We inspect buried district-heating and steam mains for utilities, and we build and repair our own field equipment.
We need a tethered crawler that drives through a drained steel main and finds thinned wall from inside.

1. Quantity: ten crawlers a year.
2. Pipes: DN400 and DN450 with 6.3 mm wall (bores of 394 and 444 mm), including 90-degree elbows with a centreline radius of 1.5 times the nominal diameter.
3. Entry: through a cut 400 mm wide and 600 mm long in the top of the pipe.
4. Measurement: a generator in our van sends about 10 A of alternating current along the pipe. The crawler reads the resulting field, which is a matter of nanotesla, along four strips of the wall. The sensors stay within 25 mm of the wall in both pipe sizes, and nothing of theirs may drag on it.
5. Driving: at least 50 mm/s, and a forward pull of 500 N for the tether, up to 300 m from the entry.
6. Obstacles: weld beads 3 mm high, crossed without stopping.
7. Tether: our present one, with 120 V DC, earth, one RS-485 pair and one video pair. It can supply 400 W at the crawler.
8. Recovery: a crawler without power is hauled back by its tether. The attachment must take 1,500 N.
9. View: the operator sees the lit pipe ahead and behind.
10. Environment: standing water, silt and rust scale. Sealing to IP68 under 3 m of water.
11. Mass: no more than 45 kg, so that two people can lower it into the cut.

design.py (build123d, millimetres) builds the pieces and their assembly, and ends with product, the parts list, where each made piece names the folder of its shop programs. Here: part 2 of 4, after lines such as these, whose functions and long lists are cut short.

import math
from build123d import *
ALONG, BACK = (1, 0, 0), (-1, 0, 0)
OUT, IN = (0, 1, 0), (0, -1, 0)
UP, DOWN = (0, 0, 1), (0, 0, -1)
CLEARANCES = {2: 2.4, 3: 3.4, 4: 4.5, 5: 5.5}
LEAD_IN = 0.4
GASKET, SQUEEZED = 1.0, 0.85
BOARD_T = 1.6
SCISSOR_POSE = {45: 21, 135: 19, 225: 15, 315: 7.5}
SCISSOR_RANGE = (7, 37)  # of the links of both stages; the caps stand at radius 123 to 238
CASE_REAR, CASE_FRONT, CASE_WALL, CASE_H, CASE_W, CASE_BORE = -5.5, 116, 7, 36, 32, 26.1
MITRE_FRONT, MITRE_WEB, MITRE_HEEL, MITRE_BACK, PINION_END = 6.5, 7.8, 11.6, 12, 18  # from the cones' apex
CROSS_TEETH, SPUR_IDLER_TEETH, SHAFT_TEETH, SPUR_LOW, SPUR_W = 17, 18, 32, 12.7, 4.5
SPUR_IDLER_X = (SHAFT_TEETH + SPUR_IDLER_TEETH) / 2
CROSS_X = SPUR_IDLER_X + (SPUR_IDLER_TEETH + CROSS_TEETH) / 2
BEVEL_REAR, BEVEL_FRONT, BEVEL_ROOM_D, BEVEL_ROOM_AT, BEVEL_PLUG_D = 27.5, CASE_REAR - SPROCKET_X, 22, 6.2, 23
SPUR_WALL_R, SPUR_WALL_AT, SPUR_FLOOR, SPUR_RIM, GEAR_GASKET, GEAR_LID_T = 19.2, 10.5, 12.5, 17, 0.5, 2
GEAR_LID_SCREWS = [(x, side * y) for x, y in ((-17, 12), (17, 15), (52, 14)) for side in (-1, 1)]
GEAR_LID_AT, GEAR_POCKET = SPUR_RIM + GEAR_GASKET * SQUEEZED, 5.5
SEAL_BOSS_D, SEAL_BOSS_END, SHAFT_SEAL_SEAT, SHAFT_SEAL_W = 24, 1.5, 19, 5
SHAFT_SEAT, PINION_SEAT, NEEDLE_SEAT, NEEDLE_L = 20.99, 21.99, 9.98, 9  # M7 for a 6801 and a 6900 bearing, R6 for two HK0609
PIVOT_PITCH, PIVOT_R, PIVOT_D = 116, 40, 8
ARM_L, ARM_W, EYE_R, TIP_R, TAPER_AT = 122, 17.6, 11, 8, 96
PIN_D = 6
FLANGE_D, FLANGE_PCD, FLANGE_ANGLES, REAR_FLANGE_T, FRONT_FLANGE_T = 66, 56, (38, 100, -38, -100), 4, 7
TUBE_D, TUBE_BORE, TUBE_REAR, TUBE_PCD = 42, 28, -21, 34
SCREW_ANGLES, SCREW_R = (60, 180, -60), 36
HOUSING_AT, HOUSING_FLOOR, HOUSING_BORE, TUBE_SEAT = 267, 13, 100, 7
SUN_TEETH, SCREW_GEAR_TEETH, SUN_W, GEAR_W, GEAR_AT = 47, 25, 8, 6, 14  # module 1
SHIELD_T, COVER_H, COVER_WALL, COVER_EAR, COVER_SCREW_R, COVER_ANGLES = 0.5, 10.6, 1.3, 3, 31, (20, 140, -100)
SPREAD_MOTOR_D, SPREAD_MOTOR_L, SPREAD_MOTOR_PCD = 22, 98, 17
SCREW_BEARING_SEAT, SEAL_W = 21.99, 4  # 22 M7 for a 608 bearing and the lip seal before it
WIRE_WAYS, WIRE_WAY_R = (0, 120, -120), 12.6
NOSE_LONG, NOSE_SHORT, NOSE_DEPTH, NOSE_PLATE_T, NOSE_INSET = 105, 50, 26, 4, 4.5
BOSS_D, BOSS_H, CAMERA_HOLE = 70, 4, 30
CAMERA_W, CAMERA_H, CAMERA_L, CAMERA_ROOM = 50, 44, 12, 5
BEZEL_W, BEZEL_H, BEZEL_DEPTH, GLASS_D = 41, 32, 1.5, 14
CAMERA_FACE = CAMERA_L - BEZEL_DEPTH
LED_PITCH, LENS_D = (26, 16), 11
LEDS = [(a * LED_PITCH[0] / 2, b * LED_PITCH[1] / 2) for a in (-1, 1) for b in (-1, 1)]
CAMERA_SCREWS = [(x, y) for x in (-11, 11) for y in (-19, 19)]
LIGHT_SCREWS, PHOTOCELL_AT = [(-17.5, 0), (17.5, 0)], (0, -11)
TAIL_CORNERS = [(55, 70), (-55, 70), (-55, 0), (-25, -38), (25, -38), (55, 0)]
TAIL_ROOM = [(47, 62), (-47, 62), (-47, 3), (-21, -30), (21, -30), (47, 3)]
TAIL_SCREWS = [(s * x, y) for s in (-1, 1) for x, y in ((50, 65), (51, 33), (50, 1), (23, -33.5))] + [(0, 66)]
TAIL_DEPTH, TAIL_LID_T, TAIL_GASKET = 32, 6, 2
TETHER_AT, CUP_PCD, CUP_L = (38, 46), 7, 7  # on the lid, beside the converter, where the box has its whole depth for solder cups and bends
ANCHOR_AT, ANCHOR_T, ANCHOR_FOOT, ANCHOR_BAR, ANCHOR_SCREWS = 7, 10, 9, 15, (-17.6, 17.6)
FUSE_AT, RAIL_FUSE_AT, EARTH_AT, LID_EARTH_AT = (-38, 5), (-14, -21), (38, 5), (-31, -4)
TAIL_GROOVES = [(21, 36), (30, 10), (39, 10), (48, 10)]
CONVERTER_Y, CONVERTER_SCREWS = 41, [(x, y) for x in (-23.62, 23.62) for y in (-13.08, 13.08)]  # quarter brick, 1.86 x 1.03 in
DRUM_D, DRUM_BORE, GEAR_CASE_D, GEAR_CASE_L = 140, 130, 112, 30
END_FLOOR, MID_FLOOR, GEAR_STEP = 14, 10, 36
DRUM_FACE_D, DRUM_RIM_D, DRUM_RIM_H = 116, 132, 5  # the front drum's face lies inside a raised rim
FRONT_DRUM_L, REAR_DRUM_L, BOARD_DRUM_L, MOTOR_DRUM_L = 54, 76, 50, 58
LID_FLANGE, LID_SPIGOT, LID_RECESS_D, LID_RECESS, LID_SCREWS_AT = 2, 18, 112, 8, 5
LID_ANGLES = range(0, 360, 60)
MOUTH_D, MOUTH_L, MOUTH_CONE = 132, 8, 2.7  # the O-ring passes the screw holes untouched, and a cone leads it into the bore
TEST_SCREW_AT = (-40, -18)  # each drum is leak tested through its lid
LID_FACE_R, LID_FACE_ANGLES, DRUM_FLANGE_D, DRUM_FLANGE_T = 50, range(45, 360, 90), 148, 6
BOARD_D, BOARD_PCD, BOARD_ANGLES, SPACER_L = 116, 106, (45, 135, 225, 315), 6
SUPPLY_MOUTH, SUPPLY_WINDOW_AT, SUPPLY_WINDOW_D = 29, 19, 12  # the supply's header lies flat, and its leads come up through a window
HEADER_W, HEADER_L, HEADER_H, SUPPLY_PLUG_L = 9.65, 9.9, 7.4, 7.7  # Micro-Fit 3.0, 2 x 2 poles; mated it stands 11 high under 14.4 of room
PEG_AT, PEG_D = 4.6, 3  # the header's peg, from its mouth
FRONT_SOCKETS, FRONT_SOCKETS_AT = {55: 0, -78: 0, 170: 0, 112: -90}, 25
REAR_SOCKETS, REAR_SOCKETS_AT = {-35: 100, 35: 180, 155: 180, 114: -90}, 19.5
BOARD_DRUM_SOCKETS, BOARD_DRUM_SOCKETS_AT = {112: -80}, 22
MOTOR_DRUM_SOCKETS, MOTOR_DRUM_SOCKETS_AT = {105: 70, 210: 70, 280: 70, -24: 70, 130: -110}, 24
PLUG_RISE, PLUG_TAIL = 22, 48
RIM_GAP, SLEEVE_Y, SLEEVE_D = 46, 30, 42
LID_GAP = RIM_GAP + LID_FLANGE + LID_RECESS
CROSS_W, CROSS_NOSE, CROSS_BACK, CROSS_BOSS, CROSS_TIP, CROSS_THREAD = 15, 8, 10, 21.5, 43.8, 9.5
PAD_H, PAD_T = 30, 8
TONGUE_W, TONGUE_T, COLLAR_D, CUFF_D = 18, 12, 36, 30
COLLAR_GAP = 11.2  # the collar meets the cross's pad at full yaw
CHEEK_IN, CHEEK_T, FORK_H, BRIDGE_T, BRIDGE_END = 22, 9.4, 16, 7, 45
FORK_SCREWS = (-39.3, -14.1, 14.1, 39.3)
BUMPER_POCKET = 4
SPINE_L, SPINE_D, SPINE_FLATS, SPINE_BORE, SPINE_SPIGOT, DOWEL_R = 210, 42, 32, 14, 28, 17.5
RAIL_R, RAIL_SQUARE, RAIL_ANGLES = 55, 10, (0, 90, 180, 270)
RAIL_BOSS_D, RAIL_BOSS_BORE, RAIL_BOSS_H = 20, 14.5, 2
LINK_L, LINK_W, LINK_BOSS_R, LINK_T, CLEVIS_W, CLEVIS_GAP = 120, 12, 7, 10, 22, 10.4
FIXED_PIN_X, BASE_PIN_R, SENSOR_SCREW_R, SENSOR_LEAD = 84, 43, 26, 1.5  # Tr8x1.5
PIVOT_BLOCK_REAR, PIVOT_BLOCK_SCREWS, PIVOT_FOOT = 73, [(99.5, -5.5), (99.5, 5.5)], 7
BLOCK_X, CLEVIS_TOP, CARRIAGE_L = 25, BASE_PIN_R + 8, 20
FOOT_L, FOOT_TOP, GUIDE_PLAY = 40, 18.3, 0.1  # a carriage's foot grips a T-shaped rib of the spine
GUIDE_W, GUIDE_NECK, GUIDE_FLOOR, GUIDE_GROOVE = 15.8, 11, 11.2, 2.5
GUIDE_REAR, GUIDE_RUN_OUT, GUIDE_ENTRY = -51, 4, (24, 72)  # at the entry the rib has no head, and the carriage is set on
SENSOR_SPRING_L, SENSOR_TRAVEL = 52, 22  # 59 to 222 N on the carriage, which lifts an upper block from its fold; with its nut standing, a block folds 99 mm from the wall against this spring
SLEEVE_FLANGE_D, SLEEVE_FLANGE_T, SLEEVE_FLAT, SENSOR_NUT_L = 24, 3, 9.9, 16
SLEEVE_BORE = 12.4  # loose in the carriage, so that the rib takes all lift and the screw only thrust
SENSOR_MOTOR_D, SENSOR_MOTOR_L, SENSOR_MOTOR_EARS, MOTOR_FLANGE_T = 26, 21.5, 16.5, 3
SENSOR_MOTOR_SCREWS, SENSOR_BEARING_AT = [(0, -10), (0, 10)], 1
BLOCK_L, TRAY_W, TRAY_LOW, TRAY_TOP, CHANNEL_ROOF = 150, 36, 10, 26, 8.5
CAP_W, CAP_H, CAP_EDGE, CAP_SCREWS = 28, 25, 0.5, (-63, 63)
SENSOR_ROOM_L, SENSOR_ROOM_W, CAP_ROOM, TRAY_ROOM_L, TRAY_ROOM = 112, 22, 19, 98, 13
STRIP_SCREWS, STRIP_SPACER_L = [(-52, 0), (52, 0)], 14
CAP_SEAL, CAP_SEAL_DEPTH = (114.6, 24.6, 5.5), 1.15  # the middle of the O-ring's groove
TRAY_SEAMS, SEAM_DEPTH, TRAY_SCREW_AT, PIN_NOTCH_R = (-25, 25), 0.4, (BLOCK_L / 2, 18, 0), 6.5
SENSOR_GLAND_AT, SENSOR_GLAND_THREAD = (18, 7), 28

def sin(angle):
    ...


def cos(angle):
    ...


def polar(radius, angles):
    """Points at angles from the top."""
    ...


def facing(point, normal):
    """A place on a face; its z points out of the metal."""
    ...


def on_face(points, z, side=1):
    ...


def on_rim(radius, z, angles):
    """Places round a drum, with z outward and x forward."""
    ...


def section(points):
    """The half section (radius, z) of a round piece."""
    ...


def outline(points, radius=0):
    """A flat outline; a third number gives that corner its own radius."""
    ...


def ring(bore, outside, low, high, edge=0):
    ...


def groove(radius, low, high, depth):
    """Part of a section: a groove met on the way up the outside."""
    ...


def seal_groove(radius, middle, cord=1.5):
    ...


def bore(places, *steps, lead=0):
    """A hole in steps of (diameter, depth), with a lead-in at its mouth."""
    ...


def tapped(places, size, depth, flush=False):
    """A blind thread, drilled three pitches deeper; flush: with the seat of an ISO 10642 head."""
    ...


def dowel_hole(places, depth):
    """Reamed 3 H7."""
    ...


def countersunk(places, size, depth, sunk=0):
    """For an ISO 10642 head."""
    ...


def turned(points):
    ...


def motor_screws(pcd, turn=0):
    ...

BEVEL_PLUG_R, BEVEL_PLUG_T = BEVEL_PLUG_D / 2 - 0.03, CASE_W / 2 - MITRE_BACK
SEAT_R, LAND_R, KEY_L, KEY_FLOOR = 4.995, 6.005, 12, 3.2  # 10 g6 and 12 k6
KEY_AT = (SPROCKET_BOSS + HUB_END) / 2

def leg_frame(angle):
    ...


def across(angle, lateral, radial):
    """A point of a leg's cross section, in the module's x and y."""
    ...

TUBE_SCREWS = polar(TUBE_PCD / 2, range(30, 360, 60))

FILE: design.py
def make_spread_motor_shaft():
    with BuildPart() as shaft:
        revolve(section(ring(0, 5.97, -8, GEAR_AT + SUN_W + 0.3 - TUBE_SEAT, 0.3)), Axis.Z)
        with Locations((2.8, 0, GEAR_AT + SUN_W / 2 - TUBE_SEAT)):  # its key
            Box(2, 1.98, SUN_W)
    return shaft.part


COVER_SCREWS = polar(COVER_SCREW_R, COVER_ANGLES)


def round_gears(room, ears=False):
    """The outline that stands so far off the tips of the four gears, as far as the housing's wall."""
    with BuildSketch(mode=Mode.PRIVATE) as sketch:
        Circle(SUN_TEETH / 2 + 1 + room)
        with Locations(*polar(SCREW_R, SCREW_ANGLES)):
            Circle(SCREW_GEAR_TEETH / 2 + 1 + room)
        if ears:
            with PolarLocations(COVER_SCREW_R - 4, len(COVER_ANGLES), start_angle=90 + COVER_ANGLES[0]):
                SlotCenterToCenter(8, 8)
        Circle(HOUSING_BORE / 2 - 0.35, mode=Mode.INTERSECT)
    return sketch.sketch


def make_wire_shield():  # covers the wires' ways under the sun gear
    with BuildPart() as shield:
        extrude(round_gears(0.7 + COVER_WALL, ears=True), SHIELD_T)
        bore(on_face([(0, 0), *polar(SCREW_R, SCREW_ANGLES)], SHIELD_T), (10, SHIELD_T))
        bore(on_face(COVER_SCREWS, SHIELD_T), (3.4, SHIELD_T))
    return shield.part


def make_gear_cover():  # keeps the leads out of the gears and the grease in
    with BuildPart() as cover:
        extrude(round_gears(0.7 + COVER_WALL), COVER_H)
        extrude(round_gears(0.7 + COVER_WALL, ears=True), COVER_EAR)
        with BuildSketch():
            add(round_gears(0.7))
            with PolarLocations(HOUSING_BORE / 2, len(SCREW_ANGLES), start_angle=90 + SCREW_ANGLES[0]):  # here the housing's wall closes it
                Rectangle(12, 21)
        extrude(amount=COVER_H - COVER_WALL, mode=Mode.SUBTRACT)
        bore(on_face(COVER_SCREWS, COVER_EAR), (3.6, COVER_EAR))
    return cover.part


def gear_floor():
    """What the nose box and the rear drum share: seats of tube, motor, bearings and seals, and ways for wires."""
    screws = polar(SCREW_R, SCREW_ANGLES)
    bore(on_face([(0, 0)], 0, -1), (TUBE_D, TUBE_SEAT), (10, TUBE_SEAT + 2), (8.4, HOUSING_FLOOR), lead=0.8)
    bore(on_face(screws, 0, -1), (SCREW_BEARING_SEAT, SEAL_W + 7), (15, HOUSING_FLOOR), lead=LEAD_IN)
    tapped(on_face(COVER_SCREWS, HOUSING_FLOOR), 3, 5.5)
    countersunk(on_face(TUBE_SCREWS + motor_screws(SPREAD_MOTOR_PCD), HOUSING_FLOOR), 3, HOUSING_FLOOR - TUBE_SEAT)
    bore(on_face(polar(WIRE_WAY_R, WIRE_WAYS), HOUSING_FLOOR), (4, HOUSING_FLOOR - TUBE_SEAT))
    for angle in WIRE_WAYS:
        way = Rot(0, 0, angle + 90) * Pos(WIRE_WAY_R + 11, 0, HOUSING_FLOOR) * Face(Wire.make_polygon([(-14, -2.7), (14, -2.7), (14, 2.7), (-14, 2.7)]))
        extrude(way.fillet_2d(2.6, way.vertices()), -3, mode=Mode.SUBTRACT)


# ---------------------------------------------------------------- nose, tail and cameras

NOSE_APOTHEM = (NOSE_LONG + 2 * NOSE_SHORT) / (2 * math.sqrt(3))
NOSE_CORNERS = [across(a, s * NOSE_LONG / 2, NOSE_APOTHEM) for a in (0, 120, 240) for s in (1, -1)]
NOSE_SCREWS = [across(a, s * (NOSE_LONG / 2 - 3), NOSE_APOTHEM - NOSE_INSET) for a in (0, 120, 240) for s in (1, 0, -1)]


def make_nose_box():
    with BuildPart() as box:
        extrude(outline(NOSE_CORNERS, 2), NOSE_DEPTH)
        bore(on_face([(0, 0)], NOSE_DEPTH), (HOUSING_BORE, NOSE_DEPTH - HOUSING_FLOOR))
        gear_floor()
        tapped(on_face(NOSE_SCREWS, NOSE_DEPTH), 3, 8.2)
    return box.part


def make_nose_plate():
    with BuildPart() as plate:
        extrude(outline(NOSE_CORNERS, 2), NOSE_PLATE_T)
        bore(on_face([(0, 0)], NOSE_PLATE_T), (CAMERA_HOLE, NOSE_PLATE_T))
        countersunk(on_face(NOSE_SCREWS, NOSE_PLATE_T), 3, NOSE_PLATE_T)
        countersunk(on_face(CAMERA_SCREWS, 0, -1), 3, NOSE_PLATE_T)
    return plate.part


def gasket(outer, inner, screws, thickness=GASKET, size=3):
    with BuildPart(mode=Mode.PRIVATE) as sheet:
        with BuildSketch():
            add(outer)
            add(inner, mode=Mode.SUBTRACT)
            with Locations(*screws):
                Circle(CLEARANCES[size] / 2, mode=Mode.SUBTRACT)
        extrude(amount=thickness)
    return sheet.part


def disc(diameter):
    return Face(Wire.make_circle(diameter / 2))


def oblong(length, width, radius):
    return outline([(a * length / 2, b * width / 2) for a, b in ((1, 1), (-1, 1), (-1, -1), (1, -1))], radius)


def make_nose_gasket():
    return gasket(outline(NOSE_CORNERS, 2), disc(HOUSING_BORE), NOSE_SCREWS)


def make_boss_gasket():
    return gasket(disc(BOSS_D + 3), disc(CAMERA_HOLE), CAMERA_SCREWS)


def make_camera_gasket():
    return gasket(oblong(CAMERA_W, CAMERA_H, 11), oblong(42, 32, 5), CAMERA_SCREWS)


CAMERA_BOSS = [(CAMERA_HOLE / 2, 0), (BOSS_D / 2, 0), (BOSS_D / 2, BOSS_H, 1.5), (CAMERA_HOLE / 2, BOSS_H)]


def make_camera_boss():
    with BuildPart() as boss:
        revolve(section(CAMERA_BOSS), Axis.Z)
        bore(on_face(CAMERA_SCREWS, BOSS_H), (3.4, BOSS_H))
    return boss.part


def make_camera_housing():
    with BuildPart() as housing:
        extrude(oblong(CAMERA_W, CAMERA_H, 11), CAMERA_L)
        chamfer(housing.edges().group_by(Axis.Z)[-1], 1.5)
        extrude(oblong(42, 32, 5), CAMERA_ROOM, mode=Mode.SUBTRACT)
        extrude(Pos(0, 0, CAMERA_L) * oblong(BEZEL_W, BEZEL_H, 7), -BEZEL_DEPTH, mode=Mode.SUBTRACT)
        bore(on_face(LEDS, CAMERA_FACE), (LENS_D, CAMERA_FACE - CAMERA_ROOM))
        bore(on_face([(0, 0)], CAMERA_FACE), (GLASS_D, 1.5), (12, CAMERA_FACE - CAMERA_ROOM))  # S-mount, M12x0.5
        bore(on_face([PHOTOCELL_AT], CAMERA_FACE), (4, 1))
        tapped(on_face(LIGHT_SCREWS, CAMERA_ROOM, -1), 2, 3)
        tapped(on_face(CAMERA_SCREWS, 0, -1), 3, 7.2)
    return housing.part


def make_camera_glass():
    return turned(ring(0, GLASS_D - 0.1, 0, 1.5))


def make_led_lens():
    return turned([(3.2, 0), (LENS_D / 2 - 0.03, 0), (LENS_D / 2 - 0.03, 6, 0.5), (0, 6), (0, 2.4), (3.2, 2.4)])


def make_camera_module():
    with BuildPart() as camera:
        revolve(section([(0, -4), (6, -4), (6, 3.8, 0.4), (4, 3.8), (3, 2.8), (0, 3.4)]), Axis.Z)
        extrude(Pos(0, 0, -4) * oblong(16, 16, 2), -5)
    return camera.part


def make_light_board():
    with BuildPart() as board:
        extrude(oblong(41, 31, 5), BOARD_T)
        bore(on_face([(0, 0)], BOARD_T), (13, BOARD_T))
        bore(on_face(LIGHT_SCREWS, BOARD_T), (2.2, BOARD_T))
    return board.part


def make_tail_box():
    """From its front face, which lies on the rear arm bracket."""
    with BuildPart() as box:
        extrude(outline(TAIL_CORNERS, 4), -TAIL_DEPTH)
        extrude(Pos(0, 0, -TAIL_DEPTH) * outline(TAIL_ROOM, 7), TAIL_DEPTH - END_FLOOR, mode=Mode.SUBTRACT)
        with BuildSketch():  # cooling ribs over the converter
            for x, low in TAIL_GROOVES:
                with Locations((x, low + 40), (-x, low + 40)):
                    SlotOverall(80, 4.4, rotation=90)
        extrude(amount=-4, mode=Mode.SUBTRACT)
        end_floor(0, 1)
        tapped(on_face(TAIL_SCREWS, -TAIL_DEPTH, -1), 3, 6)
        tapped(on_face([(x, CONVERTER_Y + y) for x, y in CONVERTER_SCREWS], -END_FLOOR, -1), 3, 5.8)
        tapped(on_face([FUSE_AT, RAIL_FUSE_AT], -END_FLOOR, -1), 3, 6.8)
        tapped(on_face([EARTH_AT], -END_FLOOR, -1), 4, 8.3)  # masked like all threads; a toothed washer bites through the anodising round it
        tapped([facing((x, TAIL_CORNERS[3][1], -ANCHOR_AT), IN) for x in ANCHOR_SCREWS], 5, 8.3)
    return box.part


def end_floor(z, side):
    """The seat and threads by which a housing holds the rear end of the central tube."""
    bore(on_face([(0, 0)], z, side), (TUBE_D, 9.2), (TUBE_BORE, END_FLOOR), lead=0.8)
    tapped(on_face(polar(FLANGE_PCD / 2, FLANGE_ANGLES), z, side), 5, 8.3)


def make_tail_gasket():
    return gasket(outline(TAIL_CORNERS, 4), outline(TAIL_ROOM, 7), TAIL_SCREWS, TAIL_GASKET)


def make_tail_lid():
    with BuildPart() as lid:
        extrude(outline(TAIL_CORNERS, 4), TAIL_LID_T)
        bore(on_face([(0, 0)], TAIL_LID_T), (CAMERA_HOLE, TAIL_LID_T))
        bore(on_face([TETHER_AT], TAIL_LID_T), (16, TAIL_LID_T))  # M16x1.5 for the tether's socket
        countersunk(on_face(TAIL_SCREWS, TAIL_LID_T), 3, TAIL_LID_T)
        countersunk(on_face([LID_EARTH_AT], TAIL_LID_T), 4, TAIL_LID_T)  # the lid's earth stud
        countersunk(on_face(CAMERA_SCREWS, 0, -1), 3, TAIL_LID_T)
    return lid.part


def make_converter():
    with BuildPart() as brick:
        extrude(oblong(58, 37, 2), 13)
        bore(on_face(CONVERTER_SCREWS, 13), (3.3, 13))
    return brick.part


def make_tether_socket():
    with BuildPart() as body:
        revolve(section([(0, -TAIL_LID_T), (8, -TAIL_LID_T), (8, 0), (12, 0), (12, 4), (10.5, 4), (10.5, 15, 1), (8, 15), (8, 6), (0, 6)]), Axis.Z)
        with BuildSketch(Plane.XY.offset(-TAIL_LID_T)):  # solder cups with their sleeves
            with Locations((0, 0), *polar(CUP_PCD / 2, range(0, 360, 60))):
                Circle(1.1)
        extrude(amount=-CUP_L)
    return body.part


def make_tether_anchor():
    """It hangs from its face y = 0; the carabiner pulls on the bar under the window."""
    right = [(22.5, 0), (22.5, -ANCHOR_FOOT, 0.5), (10, -ANCHOR_FOOT, 3.2), (10, -ANCHOR_BAR - 6, 4)]
    with BuildPart() as anchor:
        with BuildSketch():
            add(outline(right + [(-p[0], *p[1:]) for p in right[::-1]]))
            with Locations((0, -ANCHOR_BAR)):
                RectangleRounded(10, 11, 2.6, align=(Align.CENTER, Align.MIN), mode=Mode.SUBTRACT)
        extrude(amount=ANCHOR_T / 2, both=True)
        bore([facing((x, 0, 0), OUT) for x in ANCHOR_SCREWS], (5.5, ANCHOR_FOOT))
    return anchor.part


def make_fuse_holder():
    with BuildPart() as holder:
        extrude(Pos(0, 14) * oblong(11, 36, 2), 2)
        extrude(Pos(0, 18) * oblong(10, 24, 1), 12)
        bore(on_face([(0, 0)], 2), (3.2, 2))
    return holder.part


def make_earth_lug():
    with BuildPart() as lug:
        extrude(disc(8), 0.8)
        extrude(Pos(0, 6) * oblong(4, 8, 0.5), 0.8)
        extrude(Pos(0, 7.5) * oblong(4, 5, 0.5), 3)
        bore(on_face([(0, 0)], 0.8), (4.3, 0.8))
    return lug.part


GATE = (15, 48)


def make_carabiner():
    """It hangs from the origin, the middle of its upper bend."""
    with BuildPart() as hook:
        with BuildLine() as path:
            Line((-10, -GATE[0]), (-10, -10))
            ThreePointArc((-10, -10), (0, 0), (10, -10))
            Line((10, -10), (10, -20))
            bend = JernArc((10, -20), (0, -1), 60, 8)
            side = PolarLine(bend @ 1, 30, direction=bend % 1)
            low = JernArc(side @ 1, side % 1, ((side @ 1).X + 10) / (1 + cos(8)), -188)
            Line(low @ 1, (-10, -GATE[1]))
        with BuildSketch(Plane.XZ.offset(GATE[0])):
            with Locations((-10, 0)):
                Circle(3.5)
        sweep(path=path.line)
    return hook.part


def make_carabiner_gate():
    return turned(ring(0, 7.6, 0, GATE[1] - GATE[0], 0.5))


# ---------------------------------------------------------------- drums


def drum_mouth(length):
    return [(MOUTH_D / 2, length, 0.6), (MOUTH_D / 2, length - MOUTH_L), (DRUM_BORE / 2, length - MOUTH_L - MOUTH_CONE)]


def drum_profile(length, floor, flange=False):
    """A cup from its closed face z = 0 to its mouth."""
    r, inner = DRUM_D / 2, DRUM_BORE / 2
    if flange:
        foot = [(DRUM_FLANGE_D / 2, 0, 0.5), (DRUM_FLANGE_D / 2, DRUM_FLANGE_T, 0.5), (r, DRUM_FLANGE_T)]
    else:
        foot = [(DRUM_FACE_D / 2, 0), (DRUM_FACE_D / 2, -DRUM_RIM_H, 1), (DRUM_RIM_D / 2, -DRUM_RIM_H, 1.5), (DRUM_RIM_D / 2, DRUM_RIM_H), (r, DRUM_RIM_H, 1)]
    return [(0, 0), *foot, (r, length, 0.5), *drum_mouth(length), (inner, floor), (0, floor)]


def drum_rim(length, sockets, at, diameter=DRUM_D, inner=DRUM_BORE):
    countersunk(on_rim(DRUM_D / 2, length - LID_SCREWS_AT, LID_ANGLES), 3, 6)
    bore(on_rim(diameter / 2, at, sockets), (20, 1), (12, (diameter - inner) / 2 + 1.5))  # M12x1 panel sockets


def board_posts(z):
    tapped(on_face(polar(BOARD_PCD / 2, BOARD_ANGLES), z), 3, 5.5)


def flange_screws():
    return on_rim(DRUM_FLANGE_D / 2, DRUM_FLANGE_T / 2, LID_ANGLES)


def spine_seat():
    tapped(flange_screws(), 2, 6.6, flush=True)
    bore(on_face([(0, 0)], 0, -1), (SPINE_SPIGOT, 7), (SPINE_BORE, MID_FLOOR), lead=0.6)
    dowel_hole(on_face([(0, DOWEL_R)], 0, -1), 5.5)
    bore(on_face(polar(RAIL_R, RAIL_ANGLES), 0, -1), (5.5, MID_FLOOR))


FRONT_DRUM = drum_profile(FRONT_DRUM_L, END_FLOOR)
BOARD_DRUM = drum_profile(BOARD_DRUM_L, MID_FLOOR, flange=True)
MOTOR_DRUM = drum_profile(MOTOR_DRUM_L, MID_FLOOR, flange=True)
REAR_DRUM = [(0, 0), (GEAR_CASE_D / 2, 0, 1), (GEAR_CASE_D / 2, GEAR_CASE_L), (DRUM_D / 2, GEAR_CASE_L, 1), (DRUM_D / 2, REAR_DRUM_L, 0.5),
             *drum_mouth(REAR_DRUM_L), (DRUM_BORE / 2, GEAR_STEP), (HOUSING_BORE / 2, GEAR_STEP), (HOUSING_BORE / 2, HOUSING_FLOOR), (0, HOUSING_FLOOR)]
MOTOR_EARS = [across(a, s * SENSOR_MOTOR_EARS, SENSOR_SCREW_R) for a in SCISSOR_POSE for s in (-1, 1)]


def make_front_drum():
    """Its mouth looks backward, so its angles run the other way."""
    with BuildPart() as drum:
        revolve(section(FRONT_DRUM), Axis.Z)
        end_floor(0, -1)
        board_posts(END_FLOOR)
        drum_rim(FRONT_DRUM_L, [-a for a in FRONT_SOCKETS], FRONT_SOCKETS_AT)
    return drum.part

def make_rear_drum():
    with BuildPart() as drum:
        revolve(section(REAR_DRUM), Axis.Z)
        gear_floor()
        board_posts(GEAR_STEP)
        drum_rim(REAR_DRUM_L, REAR_SOCKETS, REAR_SOCKETS_AT, GEAR_CASE_D, HOUSING_BORE)
    return drum.part


def make_board_drum():
    with BuildPart() as drum:
        revolve(section(BOARD_DRUM), Axis.Z)
        spine_seat()
        board_posts(MID_FLOOR)
        drum_rim(BOARD_DRUM_L, BOARD_DRUM_SOCKETS, BOARD_DRUM_SOCKETS_AT)
    return drum.part


def make_motor_drum():
    """Its mouth looks backward, so its angles run the other way."""
    with BuildPart() as drum:
        revolve(section(MOTOR_DRUM), Axis.Z)
        with BuildSketch():
            with Locations(*polar(RAIL_R, RAIL_ANGLES)):
                Circle(RAIL_BOSS_D / 2)
                Circle(RAIL_BOSS_BORE / 2, mode=Mode.SUBTRACT)
        extrude(amount=-RAIL_BOSS_H)
        spine_seat()
        screws = on_face(polar(SENSOR_SCREW_R, SCISSOR_POSE), 0, -1)  # each has a lip seal and a 686 bearing behind it
        bore(screws, (14, SEAL_W), (13, MID_FLOOR - SENSOR_BEARING_AT), (10, MID_FLOOR), lead=LEAD_IN)
        tapped(on_face(MOTOR_EARS, MID_FLOOR), 3, 5.8)
        drum_rim(MOTOR_DRUM_L, [-a for a in MOTOR_DRUM_SOCKETS], MOTOR_DRUM_SOCKETS_AT)
    return drum.part


LID_R, LID_COLLAR_R, LID_SEAL_AT = DRUM_BORE / 2 - 0.04, MOUTH_D / 2 - 0.06, -13
LID = [(0, -LID_SPIGOT), (LID_R, -LID_SPIGOT, 1), *seal_groove(LID_R, LID_SEAL_AT, 2.5), (LID_R, -MOUTH_L), (LID_COLLAR_R, -MOUTH_L, LEAD_IN), (LID_COLLAR_R, 0),
       (DRUM_D / 2, 0), (DRUM_D / 2, LID_FLANGE, 0.5), (LID_RECESS_D / 2, LID_FLANGE, 0.5), (LID_RECESS_D / 2, -LID_RECESS), (0, -LID_RECESS)]
LID_WALL, LID_FLOOR = (MOUTH_D - LID_RECESS_D) / 2, LID_SPIGOT - LID_RECESS
SLEEVES = [(0, SLEEVE_Y), (0, -SLEEVE_Y)]


def lid():
    with BuildPart(mode=Mode.PRIVATE) as blank:
        revolve(section(LID), Axis.Z)
        bore(on_rim(LID_COLLAR_R, -LID_SCREWS_AT, LID_ANGLES), (3, LID_WALL + 0.5))
        tapped(on_face([TEST_SCREW_AT], -LID_RECESS), 4, LID_FLOOR, flush=True)
    return blank.part


def make_post_lid():
    with BuildPart() as piece:
        add(lid())
        bore(on_face(SLEEVES, -LID_RECESS), (16, 5.2), lead=0.6)
        countersunk(on_face(SLEEVES, -LID_SPIGOT, -1), 5, 5)
    return piece.part


def make_fork_lid():
    with BuildPart() as piece:
        add(lid())
        bore(on_face(SLEEVES, -LID_RECESS), (SLEEVE_D, BUMPER_POCKET), lead=LEAD_IN)
        tapped(on_face([(x, 0) for x in FORK_SCREWS], -LID_RECESS), 4, 6.1)
        tapped(on_face(polar(LID_FACE_R, LID_FACE_ANGLES), -LID_RECESS), 2, 6.6, flush=True)
    return piece.part


def round_board():
    with BuildPart(mode=Mode.PRIVATE) as board:
        extrude(disc(BOARD_D), BOARD_T)
        bore(on_face([(0, 0)], BOARD_T), (16, BOARD_T))
        bore(on_face(polar(BOARD_PCD / 2, BOARD_ANGLES), BOARD_T), (3.2, BOARD_T))
    return board.part


def make_drive_board():
    with BuildPart() as board:
        add(round_board())
        bore(on_face([(0, SUPPLY_WINDOW_AT)], BOARD_T), (SUPPLY_WINDOW_D, BOARD_T))
        bore(on_face([(0, SUPPLY_MOUTH + PEG_AT)], BOARD_T), (PEG_D, BOARD_T))
    return board.part


def make_supply_header():
    """On the board, from its mouth y = 0."""
    with BuildPart() as header:
        Box(HEADER_W, HEADER_L, HEADER_H, align=(Align.CENTER, Align.MIN, Align.MIN))
        with Locations((0, 0, HEADER_H / 2)):
            Box(5.8, 6.5, 5.8, align=(Align.CENTER, Align.MIN, Align.CENTER), mode=Mode.SUBTRACT)
        extrude(Plane.YZ * outline([(0.3, HEADER_H), (2, HEADER_H), (2, HEADER_H + 0.8)]), 0.7, both=True)  # the latch's barb
        extrude(Pos(0, PEG_AT) * disc(PEG_D - 0.1), -3)
    return header.part


def make_supply_plug():
    rear, top = -SUPPLY_PLUG_L, HEADER_H
    latch = [(-4.5, top - 0.3), (-3.5, top - 0.3), (-3.5, top + 1.2), (2.1, top + 1.2), (2.1, top + 0.2), (2.8, top + 0.2), (4.5, top + 1.2), (4.5, top + 2),
             (-4, top + 2), (rear, top + 3.6), (rear, top + 2.6), (-4.5, top + 1.2)]
    with BuildPart() as body:
        with Locations((0, 0, HEADER_H / 2)):
            Box(6.85, SUPPLY_PLUG_L, 6.85, align=(Align.CENTER, Align.MAX, Align.CENTER))
            Box(5.7, 6.3, 5.7, align=(Align.CENTER, Align.MIN, Align.CENTER))
        extrude(Plane.YZ * outline(latch), 1.7, both=True)
    return body.part


def make_measuring_board():
    return round_board()


def make_socket():
    return turned([(0, -4.5), (6, -4.5), (6, 0), (9, 0), (9, 4, 0.5), (6, 4), (6, 12, 0.5), (0, 12)])


def make_angled_plug():
    """On its socket's face; the tail points along x."""
    with BuildPart() as plug:
        revolve(section([(6, 4), (9.5, 4, 0.8), (9.5, 14, 0.8), (8, 14), (8, PLUG_RISE + 8.5, 4), (0, PLUG_RISE + 8.5), (0, 12), (6, 12)]), Axis.Z)
        tail = section([(0, 0), (7.5, 0), (7.5, 11), (9.5, 11, 0.8), (9.5, 20), (9, 20.5), (9.5, 21), (9.5, 33), (7, 36), (7, PLUG_TAIL, 1.5), (0, PLUG_TAIL)])
        add(Pos(0, 0, PLUG_RISE) * Rot(0, 90, 0) * Solid.revolve(tail, 360, Axis.Z))
    return plug.part


# ---------------------------------------------------------------- couplings

COLLAR_AT = LID_GAP - COLLAR_GAP
POST = [(0, -5), (7.98, -5, 0.6), *seal_groove(7.98, -2.4), (7.98, 0), (CUFF_D / 2, 0, 0.5), (CUFF_D / 2, 5), (10, 5), (10, COLLAR_AT - 13),
        (CUFF_D / 2, COLLAR_AT - 13), (CUFF_D / 2, COLLAR_AT - 8), (COLLAR_D / 2, COLLAR_AT - 8), (COLLAR_D / 2, COLLAR_AT), (11, COLLAR_AT),
        (11, LID_GAP + TONGUE_W / 2), (0, LID_GAP + TONGUE_W / 2)]


def make_coupling_post():
    with BuildPart() as post:
        revolve(section(POST), Axis.Z)
        with BuildSketch(Plane.XY.offset(COLLAR_AT)):
            Circle(12)
            Rectangle(TONGUE_W, TONGUE_T, mode=Mode.SUBTRACT)
        extrude(amount=25, mode=Mode.SUBTRACT)
        with BuildSketch(Plane.XZ):
            with Locations((0, LID_GAP)):
                Rectangle(24, 12, align=(Align.CENTER, Align.MIN))
                Circle(TONGUE_W / 2, mode=Mode.SUBTRACT)
        extrude(amount=TONGUE_T, both=True, mode=Mode.SUBTRACT)
        bore([facing((0, TONGUE_T / 2, LID_GAP), OUT)], (10, TONGUE_T), lead=LEAD_IN)
        tapped(on_face([(0, 0)], -5, -1), 5, 12.5)
    return post.part


def make_coupling_cross():
    w, h, seat = CROSS_W / 2, FORK_H / 2, -CROSS_BACK - PAD_T
    quarter = [(CROSS_BOSS, h, 1), (w, h, 3.2), (w, CROSS_TIP, 1)]
    half = quarter + [(-x, y, r) for x, y, r in quarter[::-1]]
    with BuildPart() as cross:
        extrude(Pos(0, 0, -CROSS_BACK) * outline(half + [(-x, -y, r) for x, y, r in half]), CROSS_BACK + CROSS_NOSE)
        with BuildSketch(Plane.XY.offset(-CROSS_BACK)):
            with Locations(*SLEEVES):
                Rectangle(2 * CROSS_W, TONGUE_T + 0.4)
        extrude(amount=CROSS_BACK + CROSS_NOSE, mode=Mode.SUBTRACT)
        with BuildSketch(Plane.XY.offset(seat)):  # pads that press the bumpers
            with Locations(*SLEEVES):
                SlotOverall(SLEEVE_D, PAD_H)
        extrude(amount=PAD_T)
        for side in (1, -1):
            bore([facing((0, side * CROSS_TIP, 0), (0, side, 0))], (PIVOT_D, 12), lead=0.3)
            tapped([facing((0, side * (CROSS_TIP - 20), 0), (0, side, 0))], 6, CROSS_THREAD)
            tapped([facing((side * CROSS_BOSS, 0, 0), (side, 0, 0))], 6, CROSS_THREAD)
    return cross.part


def make_coupling_fork():
    outer, r = CHEEK_IN + CHEEK_T, FORK_H / 2
    with BuildPart() as fork:
        with BuildSketch(Plane.YZ):
            with Locations((0, LID_GAP)):
                Circle(r)
                Rectangle(FORK_H, LID_GAP, align=(Align.CENTER, Align.MAX))
        extrude(amount=BRIDGE_END, both=True)
        for left, right in ((-2 * outer, -outer), (-CHEEK_IN, CHEEK_IN), (outer, 2 * outer)):
            room = outline([(left, BRIDGE_T, 3.2), (right, BRIDGE_T, 3.2), (right, 2 * LID_GAP), (left, 2 * LID_GAP)])
            extrude(Plane.XZ * room, FORK_H, both=True, mode=Mode.SUBTRACT)
        for side in (1, -1):
            bore([facing((side * outer, 0, LID_GAP), (side, 0, 0))], (10, CHEEK_T), lead=LEAD_IN)
        countersunk(on_face([(x, 0) for x in FORK_SCREWS], BRIDGE_T), 4, BRIDGE_T)
    return fork.part


def make_bellows():
    r, end, folds = SLEEVE_D / 2, COLLAR_AT - 8, 6
    pitch = (end - 4) / folds
    wave = [p for k in range(folds) for p in ((r - 3.5, 2 + pitch * k), (r, 2 + pitch * (k + 0.35)), (r, 2 + pitch * (k + 0.65)))]
    return turned([(CUFF_D / 2 - 0.2, 0), (r - 3.5, 0), *wave, (r - 3.5, end - 2), (r - 3.5, end), (CUFF_D / 2 - 0.2, end), (CUFF_D / 2 - 0.2, end - 4),
                   (CUFF_D / 2 + 1, end - 6), (CUFF_D / 2 + 1, 6), (CUFF_D / 2 - 0.2, 4)])


BUMPER_L = LID_GAP + BUMPER_POCKET - CROSS_BACK - PAD_T


def make_bumper():
    """A hollow rubber spring, closed where it is glued to the cross; it folds up when the coupling pitches."""
    r, folds = SLEEVE_D / 2, 5
    pitch = (BUMPER_L - 8.5) / folds
    wall = [(r - 3.5, 2), *(p for k in range(folds) for p in ((r, 2 + pitch * (k + 0.35)), (r, 2 + pitch * (k + 0.65)), (r - 3.5, 2 + pitch * (k + 1)))),
            (r - 1, BUMPER_L - 4.2), (r - 1, BUMPER_L - 2)]
    return turned([(0, 0), (r - 3.5, 0), *wall, (r - 1, BUMPER_L), (15, BUMPER_L), (15, BUMPER_L - 2), *((x - 1.4, z) for x, z in wall[::-1]), (0, 2)])


# ---------------------------------------------------------------- measuring module

SPINE_END, SPINE_R = SPINE_L / 2, SPINE_SPIGOT / 2 - 0.02
SPINE = [(SPINE_BORE / 2, -SPINE_END - 6.8, 0.5), (SPINE_R, -SPINE_END - 6.8, 0.6), *seal_groove(SPINE_R, -SPINE_END - 3.5), (SPINE_R, -SPINE_END),
         (SPINE_D / 2, -SPINE_END), (SPINE_D / 2, SPINE_END), (SPINE_R, SPINE_END), *seal_groove(SPINE_R, SPINE_END + 3.5),
         (SPINE_R, SPINE_END + 6.8, 0.6), (SPINE_BORE / 2, SPINE_END + 6.8, 0.5)]


def on_flat(angle, height):
    """A plane along the spine that faces one scissor, with x forward."""
    return Plane(leg_frame(angle) * Plane(origin=(0, height, 0), x_dir=ALONG, z_dir=OUT).location)


GUIDE_SIDES = [(GUIDE_REAR, GUIDE_ENTRY[1], GUIDE_W), (*GUIDE_ENTRY, GUIDE_NECK)]  # from, to, and the width that stays
UNDERCUT, UNDERCUT_AT = (GUIDE_REAR + GUIDE_RUN_OUT, GUIDE_ENTRY[0] + GUIDE_RUN_OUT), GUIDE_FLOOR + GUIDE_GROOVE / 2


def make_spine():
    with BuildPart() as spine:
        revolve(section(SPINE), Axis.Z)
        Box(SPINE_FLATS, SPINE_FLATS, 2 * SPINE_L, rotation=(0, 0, 45), mode=Mode.INTERSECT)
        for angle in SCISSOR_POSE:
            with BuildSketch(on_flat(angle, GUIDE_FLOOR)):  # each flat keeps a rib
                for rear, front, width in GUIDE_SIDES:
                    with Locations(((rear + front) / 2, 0)), GridLocations(0, width + SPINE_FLATS, 1, 2):
                        RectangleRounded(front - rear, SPINE_FLATS, 3.1)
            extrude(amount=SPINE_FLATS, mode=Mode.SUBTRACT)
            with BuildSketch(on_flat(angle, GUIDE_NECK / 2)):  # grooves under the heads of the two ribs next to it
                with Locations((sum(UNDERCUT) / 2, 0)), GridLocations(0, 2 * UNDERCUT_AT, 1, 2):
                    SlotCenterToCenter(UNDERCUT[1] - UNDERCUT[0], GUIDE_GROOVE)
            extrude(amount=SPINE_FLATS, mode=Mode.SUBTRACT)
        tapped([leg_frame(a) * facing((x, SPINE_FLATS / 2, z), OUT) for a in SCISSOR_POSE for x, z in PIVOT_BLOCK_SCREWS], 3, 5.8)
        for side in (1, -1):
            dowel_hole(on_face([(0, DOWEL_R)], side * SPINE_END, side), 5)
    return spine.part


def make_tie_rail():
    with BuildPart() as rail:
        Box(RAIL_SQUARE, RAIL_SQUARE, SPINE_L)
        for side in (1, -1):
            tapped(on_face([(0, 0)], side * SPINE_END, side), 5, 11)
    return rail.part


def clevis(x):
    """The fork and pin hole of a scissor link."""
    extrude(Plane.YZ.offset(x) * Pos(BASE_PIN_R + 11, 0) * oblong(40, CLEVIS_GAP, 2.6), 12, both=True, mode=Mode.SUBTRACT)
    bore(on_face([(x, BASE_PIN_R)], CLEVIS_W / 2), (PIN_D, CLEVIS_W), lead=0.3)


def make_pivot_block():
    base, top, front = SPINE_FLATS / 2, CLEVIS_TOP, FIXED_PIN_X + 9
    with BuildPart() as block:
        extrude(outline([(PIVOT_BLOCK_REAR, base), (SPINE_END - 1, base), (SPINE_END - 1, base + PIVOT_FOOT), (front, base + PIVOT_FOOT, 3.2), (front, top, 7),
                         (PIVOT_BLOCK_REAR, top, 7)]), CLEVIS_W / 2, both=True)
        clevis(FIXED_PIN_X)
        bore([facing((PIVOT_BLOCK_REAR, SENSOR_SCREW_R, 0), BACK)], (8, 8), lead=0.3)
        bore([facing((x, base + PIVOT_FOOT, z), OUT) for x, z in PIVOT_BLOCK_SCREWS], (3.4, PIVOT_FOOT))
    return block.part


FOOT_LOW, FOOT_ROOF = GUIDE_FLOOR + 2 * GUIDE_PLAY, SPINE_FLATS / 2 + GUIDE_PLAY
T_SLOT_W, T_SLOT_H = GUIDE_W + 2 * GUIDE_PLAY, FOOT_ROOF - GUIDE_FLOOR - GUIDE_GROOVE + GUIDE_PLAY


def make_carriage():
    half = CARRIAGE_L / 2
    with BuildPart() as block:
        extrude(outline([(-half, FOOT_LOW), (FOOT_L - half, FOOT_LOW), (FOOT_L - half, FOOT_TOP), (half, FOOT_TOP), (half, CLEVIS_TOP, 7),
                         (-half, CLEVIS_TOP, 7)]), CLEVIS_W / 2, both=True)
        with BuildSketch(Plane.YZ):
            with Locations((FOOT_ROOF, 0)):
                Rectangle(T_SLOT_H, T_SLOT_W, align=(Align.MAX, Align.CENTER))
                Rectangle(FOOT_ROOF, GUIDE_NECK + 4 * GUIDE_PLAY, align=(Align.MAX, Align.CENTER))
        extrude(amount=FOOT_L, both=True, mode=Mode.SUBTRACT)
        clevis(0)
        bore([facing((-half, SENSOR_SCREW_R, 0), BACK)], (SLEEVE_BORE, CARRIAGE_L), lead=LEAD_IN)
    return block.part


SPRING_END = SLEEVE_FLANGE_T + SENSOR_SPRING_L
SLEEVE_STOP, CIRCLIP_AT = SPRING_END - SENSOR_TRAVEL, SPRING_END + CARRIAGE_L
NUT_SLEEVE = [(6, 0, 0.3), (SLEEVE_FLANGE_D / 2, 0, 0.3), (SLEEVE_FLANGE_D / 2, SLEEVE_FLANGE_T), (7, SLEEVE_FLANGE_T), (7, SLEEVE_STOP), (5.98, SLEEVE_STOP),
              *groove(5.98, CIRCLIP_AT, CIRCLIP_AT + 1.1, 0.23), (5.98, CIRCLIP_AT + 3, LEAD_IN), (4.25, CIRCLIP_AT + 3), (4.25, SENSOR_NUT_L), (6, SENSOR_NUT_L)]


def make_nut_sleeve():
    """It pushes the carriage out by a spring and draws it back by a circlip; its flat runs on the spine."""
    with BuildPart() as sleeve:
        revolve(section(NUT_SLEEVE), Axis.Z)
        with Locations((0, -SLEEVE_FLAT)):
            Box(SLEEVE_FLANGE_D, 3, SLEEVE_FLANGE_T, align=(Align.CENTER, Align.MAX, Align.MIN), mode=Mode.SUBTRACT)
    return sleeve.part


def make_scissor_link():
    """One eye fills a fork; the rest is half as thick, so that two links cross or lap."""
    ends = [(-LINK_L / 2, 0), (LINK_L / 2, 0)]
    with BuildPart() as link:
        with BuildSketch(Plane.XY.offset(0.1)):
            SlotCenterToCenter(LINK_L, 2 * LINK_BOSS_R)
        extrude(amount=LINK_T / 2 - 0.1)
        with BuildSketch(Plane.XY.offset(0.1)):
            with Locations(ends[1]):
                Circle(LINK_W / 2)
        extrude(amount=-LINK_T / 2 - 0.1)
        bore(on_face([*ends, (0, 0)], LINK_T / 2), (PIN_D, LINK_T), lead=0.3)
    return link.part


def link_span(angle):
    return LINK_L * cos(angle)


def pin_height(angle, stages=2):
    return BASE_PIN_R + stages * LINK_L * sin(angle)


def make_sensor_carrier():
    near, far = (FIXED_PIN_X - BLOCK_X - link_span(a) for a in SCISSOR_RANGE)
    with BuildPart() as carrier:
        with BuildSketch(Plane.YZ):
            with Locations(((TRAY_LOW + TRAY_TOP) / 2, 0)):
                Rectangle(TRAY_TOP - TRAY_LOW, TRAY_W)
            with Locations((TRAY_LOW, 0)):
                Rectangle(TRAY_LOW + 8, CLEVIS_W, align=(Align.MAX, Align.CENTER))
            with Locations((CHANNEL_ROOF, 0)):
                Rectangle(20, CLEVIS_GAP, align=(Align.MAX, Align.CENTER), mode=Mode.SUBTRACT)
        extrude(amount=BLOCK_L / 2, both=True)
        with BuildSketch():
            with Locations(((near + far) / 2, 0)):
                SlotCenterToCenter(far - near, PIN_D + 0.1)  # its ends stop the scissors
            with Locations(((near + FIXED_PIN_X - BLOCK_X) / 2, -8)):  # the folded links' middle pin lies here
                Circle(PIN_NOTCH_R)
        extrude(amount=CLEVIS_W, both=True, mode=Mode.SUBTRACT)
        bore(on_face([(FIXED_PIN_X - BLOCK_X, 0)], CLEVIS_W / 2), (PIN_D, CLEVIS_W), lead=0.3)
        extrude(Plane.ZX.offset(TRAY_TOP) * oblong(SENSOR_ROOM_W - 2, TRAY_ROOM_L, 4.2), -TRAY_ROOM, mode=Mode.SUBTRACT)
        tapped([facing((x, TRAY_TOP, z), OUT) for x, z in STRIP_SCREWS], 2, 5.2)
        length, width, radius = CAP_SEAL
        with BuildSketch(Plane.ZX.offset(TRAY_TOP)):
            RectangleRounded(width + 2, length + 2, radius + 1)
            RectangleRounded(width - 2, length - 2, radius - 1, mode=Mode.SUBTRACT)
        extrude(amount=-CAP_SEAL_DEPTH, mode=Mode.SUBTRACT)
        with BuildSketch(Plane.ZX):  # two seams on each side of the tray
            with Locations(*((side * TRAY_W / 2, x) for side in (1, -1) for x in TRAY_SEAMS)):
                RegularPolygon(SEAM_DEPTH, 4)
        extrude(amount=TRAY_TOP, mode=Mode.SUBTRACT)
        countersunk([facing((x, CHANNEL_ROOF, 0), IN) for x in CAP_SCREWS], 3, TRAY_TOP - CHANNEL_ROOF)
        tapped([facing((-BLOCK_L / 2, *SENSOR_GLAND_AT), BACK)], 8, SENSOR_GLAND_THREAD)
        tapped([facing(TRAY_SCREW_AT, ALONG)], 3, 5.8)
    return carrier.part


def make_sensor_cap():
    """From its sealing face z = 0. It is the block's wear shoe: it holds nothing, and two screws change it."""
    with BuildPart() as cap:
        Box(BLOCK_L, CAP_W, CAP_H, align=(Align.CENTER, Align.CENTER, Align.MIN))
        chamfer(cap.edges().group_by(Axis.Z)[-1], CAP_EDGE)
        extrude(oblong(SENSOR_ROOM_L, SENSOR_ROOM_W, 4.2), CAP_ROOM, mode=Mode.SUBTRACT)
        tapped(on_face([(x, 0) for x in CAP_SCREWS], 0, -1), 3, 8.5)
    return cap.part


def make_sensor_gasket():
    """An O-ring, as it lies in the carrier's groove."""
    length, width, radius = CAP_SEAL
    with BuildPart() as cord:
        with BuildSketch(Plane.XZ):
            with Locations((length / 2, 0)):
                Circle(0.75)
        sweep(path=oblong(length, width, radius).wire())
    return cord.part


def make_sensor_board():
    with BuildPart() as board:
        extrude(oblong(SENSOR_ROOM_L - 1, SENSOR_ROOM_W - 1, 4), BOARD_T)
        bore(on_face(STRIP_SCREWS, BOARD_T), (2.2, BOARD_T))
    return board.part


def make_sensor_gland():
    return turned([(2.1, -6), (4, -6), (4, 0), (6, 0), (6, 4), (5, 4), (5, 6), (6, 6), (6, 14), (4, 18), (2.1, 18)])


def make_sensor_motor():
    """Behind its mounting face z = 0."""
    r = SENSOR_MOTOR_D / 2
    with BuildPart() as motor:
        revolve(section([(0, -SENSOR_MOTOR_L), (r, -SENSOR_MOTOR_L, 1), (r, 0, 0.3), (2.97, 0), (2.97, 1.5), (1.54, 1.5), (1.54, -6), (0, -6)]), Axis.Z)
        bore(on_face(SENSOR_MOTOR_SCREWS, 0), (2, 3.6))
    return motor.part


def d_shaft(diameter, flat):
    with BuildSketch(mode=Mode.PRIVATE) as sketch:
        Circle(diameter / 2)
        with Locations((flat, 0)):
            Rectangle(diameter, diameter, align=(Align.MIN, Align.CENTER), mode=Mode.SUBTRACT)
    return sketch.sketch


def make_sensor_motor_shaft():
    with BuildPart() as shaft:
        revolve(section(ring(0, 2.99, -6, 2)), Axis.Z)
        extrude(d_shaft(2.99, 1), MOTOR_FLANGE_T + 7)
    return shaft.part


FLANGE_EARS = [(-SENSOR_MOTOR_EARS, 0), (SENSOR_MOTOR_EARS, 0)]


def make_motor_flange():
    with BuildPart() as flange:
        with BuildSketch():
            Circle(SENSOR_MOTOR_D / 2)
            SlotCenterToCenter(2 * SENSOR_MOTOR_EARS, 8)
        extrude(amount=MOTOR_FLANGE_T)
        bore(on_face([(0, 0)], MOTOR_FLANGE_T), (6, MOTOR_FLANGE_T))
        bore(on_face(FLANGE_EARS, MOTOR_FLANGE_T), (3.4, MOTOR_FLANGE_T))
        countersunk(on_face(SENSOR_MOTOR_SCREWS, MOTOR_FLANGE_T), 2, MOTOR_FLANGE_T)
    return flange.part


def make_sensor_screw():
    """From the inner face of the motor drum's floor; bought with its ends machined, and with a plain land for the seal inside that floor."""
    land, end = MID_FLOOR - SEAL_W, MID_FLOOR + SPINE_END + PIVOT_BLOCK_REAR - 0.2
    with BuildPart() as screw:
        revolve(section([(0, 0), (2.99, 0, 0.3), (2.99, land), (4, land, LEAD_IN), (4, end),
                         (2.99, end), (2.99, end + 7.5, LEAD_IN), (0, end + 7.5)]), Axis.Z)
        extrude(d_shaft(3.03, 1.02), 7.5, mode=Mode.SUBTRACT)
    return screw.part


def make_sensor_nut():
    return turned(ring(8.06, 11.96, 0, SENSOR_NUT_L, LEAD_IN))


# ---------------------------------------------------------------- standard parts


def screw(size, length, head, key, socket):
    """head: its half section from the shank to the top."""
    with BuildPart(mode=Mode.PRIVATE) as piece:
        top = head[-1][1]
        revolve(section([(0, -length), (size / 2, -length, 0.1 * size), *head, (0, top)]), Axis.Z)
        with BuildSketch(Plane.XY.offset(top)):
            RegularPolygon(key / 2, 6, major_radius=False)
        extrude(amount=-socket, mode=Mode.SUBTRACT)
    return piece.part


def make_cap_screw(size, length):
    head, key = {2: (3.8, 1.5), 3: (5.5, 2.5), 5: (8.5, 4)}[size]
    return screw(size, length, [(size / 2, 0), (head / 2, 0), (head / 2, size, 0.1 * size)], key, 0.55 * size)


def make_flat_screw(size, length):
    return screw(size, length, [(size / 2, -0.62 * size), (1.12 * size, 0)], {2: 1.3, 3: 2, 4: 2.5, 5: 3}[size], 0.44 * size)


def make_button_screw(size, length):
    r, high = 0.95 * size, 0.55 * size
    return screw(size, length, [(size / 2, 0), (r, 0), (r, 0.15 * high), (0.9 * r, 0.4 * high), (0.45 * r, high)], {3: 2, 4: 2.5, 5: 3}[size], 0.6 * high)


def make_nut():
    with BuildPart() as nut:
        with BuildSketch():
            RegularPolygon(3.5, 6, major_radius=False)
            Circle(2, mode=Mode.SUBTRACT)
        extrude(amount=3.2)
    return nut.part


SHOULDER_THREAD = 8


def make_shoulder_screw(length):
    r = PIVOT_D / 2 - 0.015
    return screw(6, length + SHOULDER_THREAD, [(3, -length), (r, -length), (r, 0), (6.5, 0), (6.5, 5.5, 0.6)], 4, 3)


def make_bush(hole, length, play=0.04):
    """A polymer plain bearing, about its middle."""
    return turned(ring(hole + play, hole + 2.03, -length / 2, length / 2, 0.3))


def make_ring(hole, outside, high):
    return turned(ring(hole, outside, 0, high))


def make_lip_seal(shaft, seat, width=SEAL_W):
    r, out = shaft / 2, seat / 2 + 0.05
    return turned([(r + 0.4, 0), (out, 0), (out, width), (out - 1, width), (out - 1, 1.2), (r + 1.2, 1.2), (r + 1, 3.4), (r - 0.15, 3), (r + 0.4, 1.6)])


def make_o_ring(hole, cord):
    with BuildPart() as piece:
        Torus((hole + cord) / 2, cord / 2)
    return piece.part


def make_clip():
    with BuildPart() as clip:
        with BuildSketch():
            Circle(4.5)
            Circle(2, mode=Mode.SUBTRACT)
            Rectangle(5, 3.4, align=(Align.MIN, Align.CENTER), mode=Mode.SUBTRACT)
        extrude(amount=0.7)
    return clip.part


def make_circlip():
    with BuildPart() as clip:
        with BuildSketch():
            with Locations((0.3, 0)):
                Circle(7.2)
            Circle(5.75, mode=Mode.SUBTRACT)
            Rectangle(8, 2, align=(Align.MAX, Align.CENTER), mode=Mode.SUBTRACT)
        extrude(amount=1)
    return clip.part


def make_cable_tie():
    """Round an arm, whose length is z; the lock lies on the flank."""
    with BuildPart() as tie:
        with BuildSketch():
            RectangleRounded(2 * EYE_R + 2, ARM_W + 2, 1)
            with Locations((0, ARM_W / 2 + 2)):
                Rectangle(5, 4)
            Rectangle(2 * EYE_R, ARM_W, mode=Mode.SUBTRACT)
        extrude(amount=1.8, both=True)
    return tie.part


def make_key():
    with BuildPart() as key:
        with BuildSketch(Plane.YZ.offset(KEY_FLOOR)):
            with Locations((0, KEY_AT)):
                SlotOverall(KEY_L - 0.1, 2.99, rotation=90)
        extrude(amount=3)
    return key.part


def make_dowel(diameter, length):
    return turned(ring(0, diameter, 0, length, 0.1 * diameter))


# ---------------------------------------------------------------- where the pieces go, and in what order

at, bodies = {}, {"measuring frame": []}
joins, joints, loops, couples, stops, springs, drives, cables, tools, tracks = ([] for _ in range(10))


def spot(frame, point=(0, 0, 0)):
    return list((frame * Pos(*point)).position)


def way(frame, direction=UP):
    return list(((frame * Pos(*direction)).position - frame.position).normalized())


def path(frame, *moves):
    return [[round(v, 3) for v in (frame * Pos(*move)).position - frame.position] for move in moves]


def place(piece, where, body):
    at.setdefault(piece, []).append(where)
    name = f"{piece}-{len(at[piece])}"
    bodies.setdefault(body, []).append(name)
    return name


def put(steps, piece, places, body, comes=UP, travel=30, into=None, join="press"):
    """Copies of a piece, each brought from the direction `comes` of its own frame; `into` is what they are joined to."""
    names = []
    for where in places if isinstance(places, list) else [places]:
        names.append(place(piece, where, body))
        step = {"put": [names[-1]], "from": way(where, comes), "travel": travel}
        if len(names) > 1 and math.dist(steps[-1]["from"], step["from"]) < 1e-6:
            steps[-1]["put"].append(names[-1])
        else:
            steps.append(step)
        joins.extend([[names[-1], into, join]] if into else [])
    return names if isinstance(places, list) else names[0]


def put_unit(steps, parts, where, comes=UP, travel=30):
    """The parts (piece, body) of one bought unit, which go in together."""
    names = [place(piece, where, body) for piece, body in parts]
    steps.append({"put": names, "from": way(where, comes), "travel": travel})
    return names


def put_group(steps, name, group, direction, travel):
    steps += [{"group": name, "steps": group}, {"put": ["@" + name], "from": direction, "travel": travel}]


def put_seal(steps, piece, where, body):
    """An O-ring is stretched over the shoulder into its groove."""
    steps.append({"put": [place(piece, where, body)], "in_place": "opened"})


def put_pin(steps, piece, grip, frame, point, side, body):
    where = frame * Plane(origin=(*point, side * grip / 2), x_dir=IN, z_dir=(0, 0, side)).location
    put(steps, piece, where, body, travel=grip + 4)
    put(steps, "Clip", where * Pos(0, 0, -grip - 0.92), body, BACK, 10)


def joint(name, kind, on, moves, frame, point=(0, 0, 0), axis=UP, **more):
    joints.append({"name": name, "type": kind, "on": on, "moves": moves, "at": spot(frame, point), "axis": way(frame, axis), **more})


def loop(first, second, frame, point, **more):
    loops.append({"between": [first, second], "at": spot(frame, point), "axis": way(frame), **more})


def cable(diameter, finish, *through):
    """Through (body, frame, point) or (body, frame, point, direction)."""
    points = [Vector(spot(stop[1], stop[2])) for stop in through]
    chords = [(b - a).normalized() for a, b in zip(points, points[1:])]
    ways = [(a + b).normalized() for a, b in zip(chords[:1] + chords, chords + chords[-1:])]
    cables.append({"d": diameter, "finish": finish, "through": [
        [stop[0], list(point), way(stop[1], stop[3]) if len(stop) > 3 else [round(v, 4) for v in free]] for stop, point, free in zip(through, points, ways)]})


def twin(diameter, through):
    """Two power leads, by their side 1 or -1; the cores of a motor's encoder run with them undrawn."""
    for side, finish in ((1, "red rubber"), (-1, "black rubber")):
        cable(diameter, finish, *through(side))


def within(frame, places):
    return [frame * p for p in places]

def gearbox(name, hub, apex):
    """A track's gearbox, built on the bench; apex is the frame of its bevel pinion."""
    case, wheel, middle, cross_shaft, rotor = (f"{name} {part}" for part in ("track", "sprocket", "spur idler", "cross shaft", "motor shaft"))
    steps, plug, nose_group = ([] for _ in range(3))
    stub, axis = hub * Pos(SPUR_IDLER_X, 0) * Rot(0, 0, 180 / SPUR_IDLER_TEETH), hub * Pos(CROSS_X, 0) * Rot(0, 0, 180)
    housing = put(steps, "Bevel housing", hub, case)
    for z in (-BEVEL_ROOM_AT, SPUR_FLOOR - 0.6 - NEEDLE_L):
        put(steps, "Needle bearing", axis * Pos(0, 0, z), case, into=housing)
    inner, outer = put_unit(steps, (("6801 inner ring", wheel), ("6801 outer ring", case)), hub * Pos(0, 0, SPUR_FLOOR - 5))
    joins.append([outer, housing, "press"])
    spindle = put(steps, "Sprocket shaft", hub, wheel, travel=40, into=inner)
    put(steps, "Lip seal 12", hub * facing((0, 0, SEAL_BOSS_END + SHAFT_SEAL_W), DOWN), case, into=housing)  # its lip faces the water
    first = put(steps, "Cross shaft", axis, cross_shaft, travel=35)
    put(steps, "Spur bush", stub, case, travel=15, into=housing, join="glue")  # retaining compound
    second = put(steps, "Spur idler", stub, middle, travel=15)
    put(steps, "Gear gasket", hub * Pos(0, 0, (SPUR_RIM + GEAR_LID_AT - GEAR_GASKET) / 2), case)
    put(steps, "Gear lid", hub * Pos(0, 0, GEAR_LID_AT), case)
    put(steps, "Flat screw M2x5", within(hub, on_face(GEAR_LID_SCREWS, GEAR_LID_AT + GEAR_LID_T)), case)
    bevel = put(steps, "Bevel wheel", axis * Rot(180, 0, 0), cross_shaft)
    mouth = axis * facing((0, 0, -CASE_W / 2), DOWN)
    put(plug, "Bevel plug", mouth, case)
    put_seal(plug, "Bevel O-ring", mouth * Pos(0, 0, -BEVEL_PLUG_T / 2), case)
    put_group(steps, f"{name} bevel plug", plug, way(mouth), 15)
    pinion = put(nose_group, "Bevel pinion", apex, rotor)
    inner, outer = put_unit(nose_group, (("6900 inner ring", rotor), ("6900 outer ring", case)), apex * Pos(0, 0, MITRE_BACK))
    joins.extend([[inner, pinion, "press"], [outer, housing, "press"]])
    put_group(steps, f"{name} bevel pinion", nose_group, way(apex), 20)
    put(steps, "Thrust ring", apex * Pos(0, 0, PINION_END), case)

    joint(f"{name} track", "hinge", case, wheel, hub, axis=DOWN)
    joint(middle, "hinge", case, middle, stub, (0, 0, SPUR_LOW), DOWN)
    joint(cross_shaft, "hinge", case, cross_shaft, axis, axis=DOWN)
    joint(f"{name} track motor", "hinge", case, rotor, apex)
    couples.extend([{"follows": middle, "drive": f"{name} track", "ratio": -SHAFT_TEETH / SPUR_IDLER_TEETH, "between": [second, spindle]},
                    {"follows": cross_shaft, "drive": middle, "ratio": -SPUR_IDLER_TEETH / CROSS_TEETH, "between": [first, second]},
                    {"follows": f"{name} track motor", "drive": cross_shaft, "ratio": -1, "between": [pinion, bevel]}])
    return steps
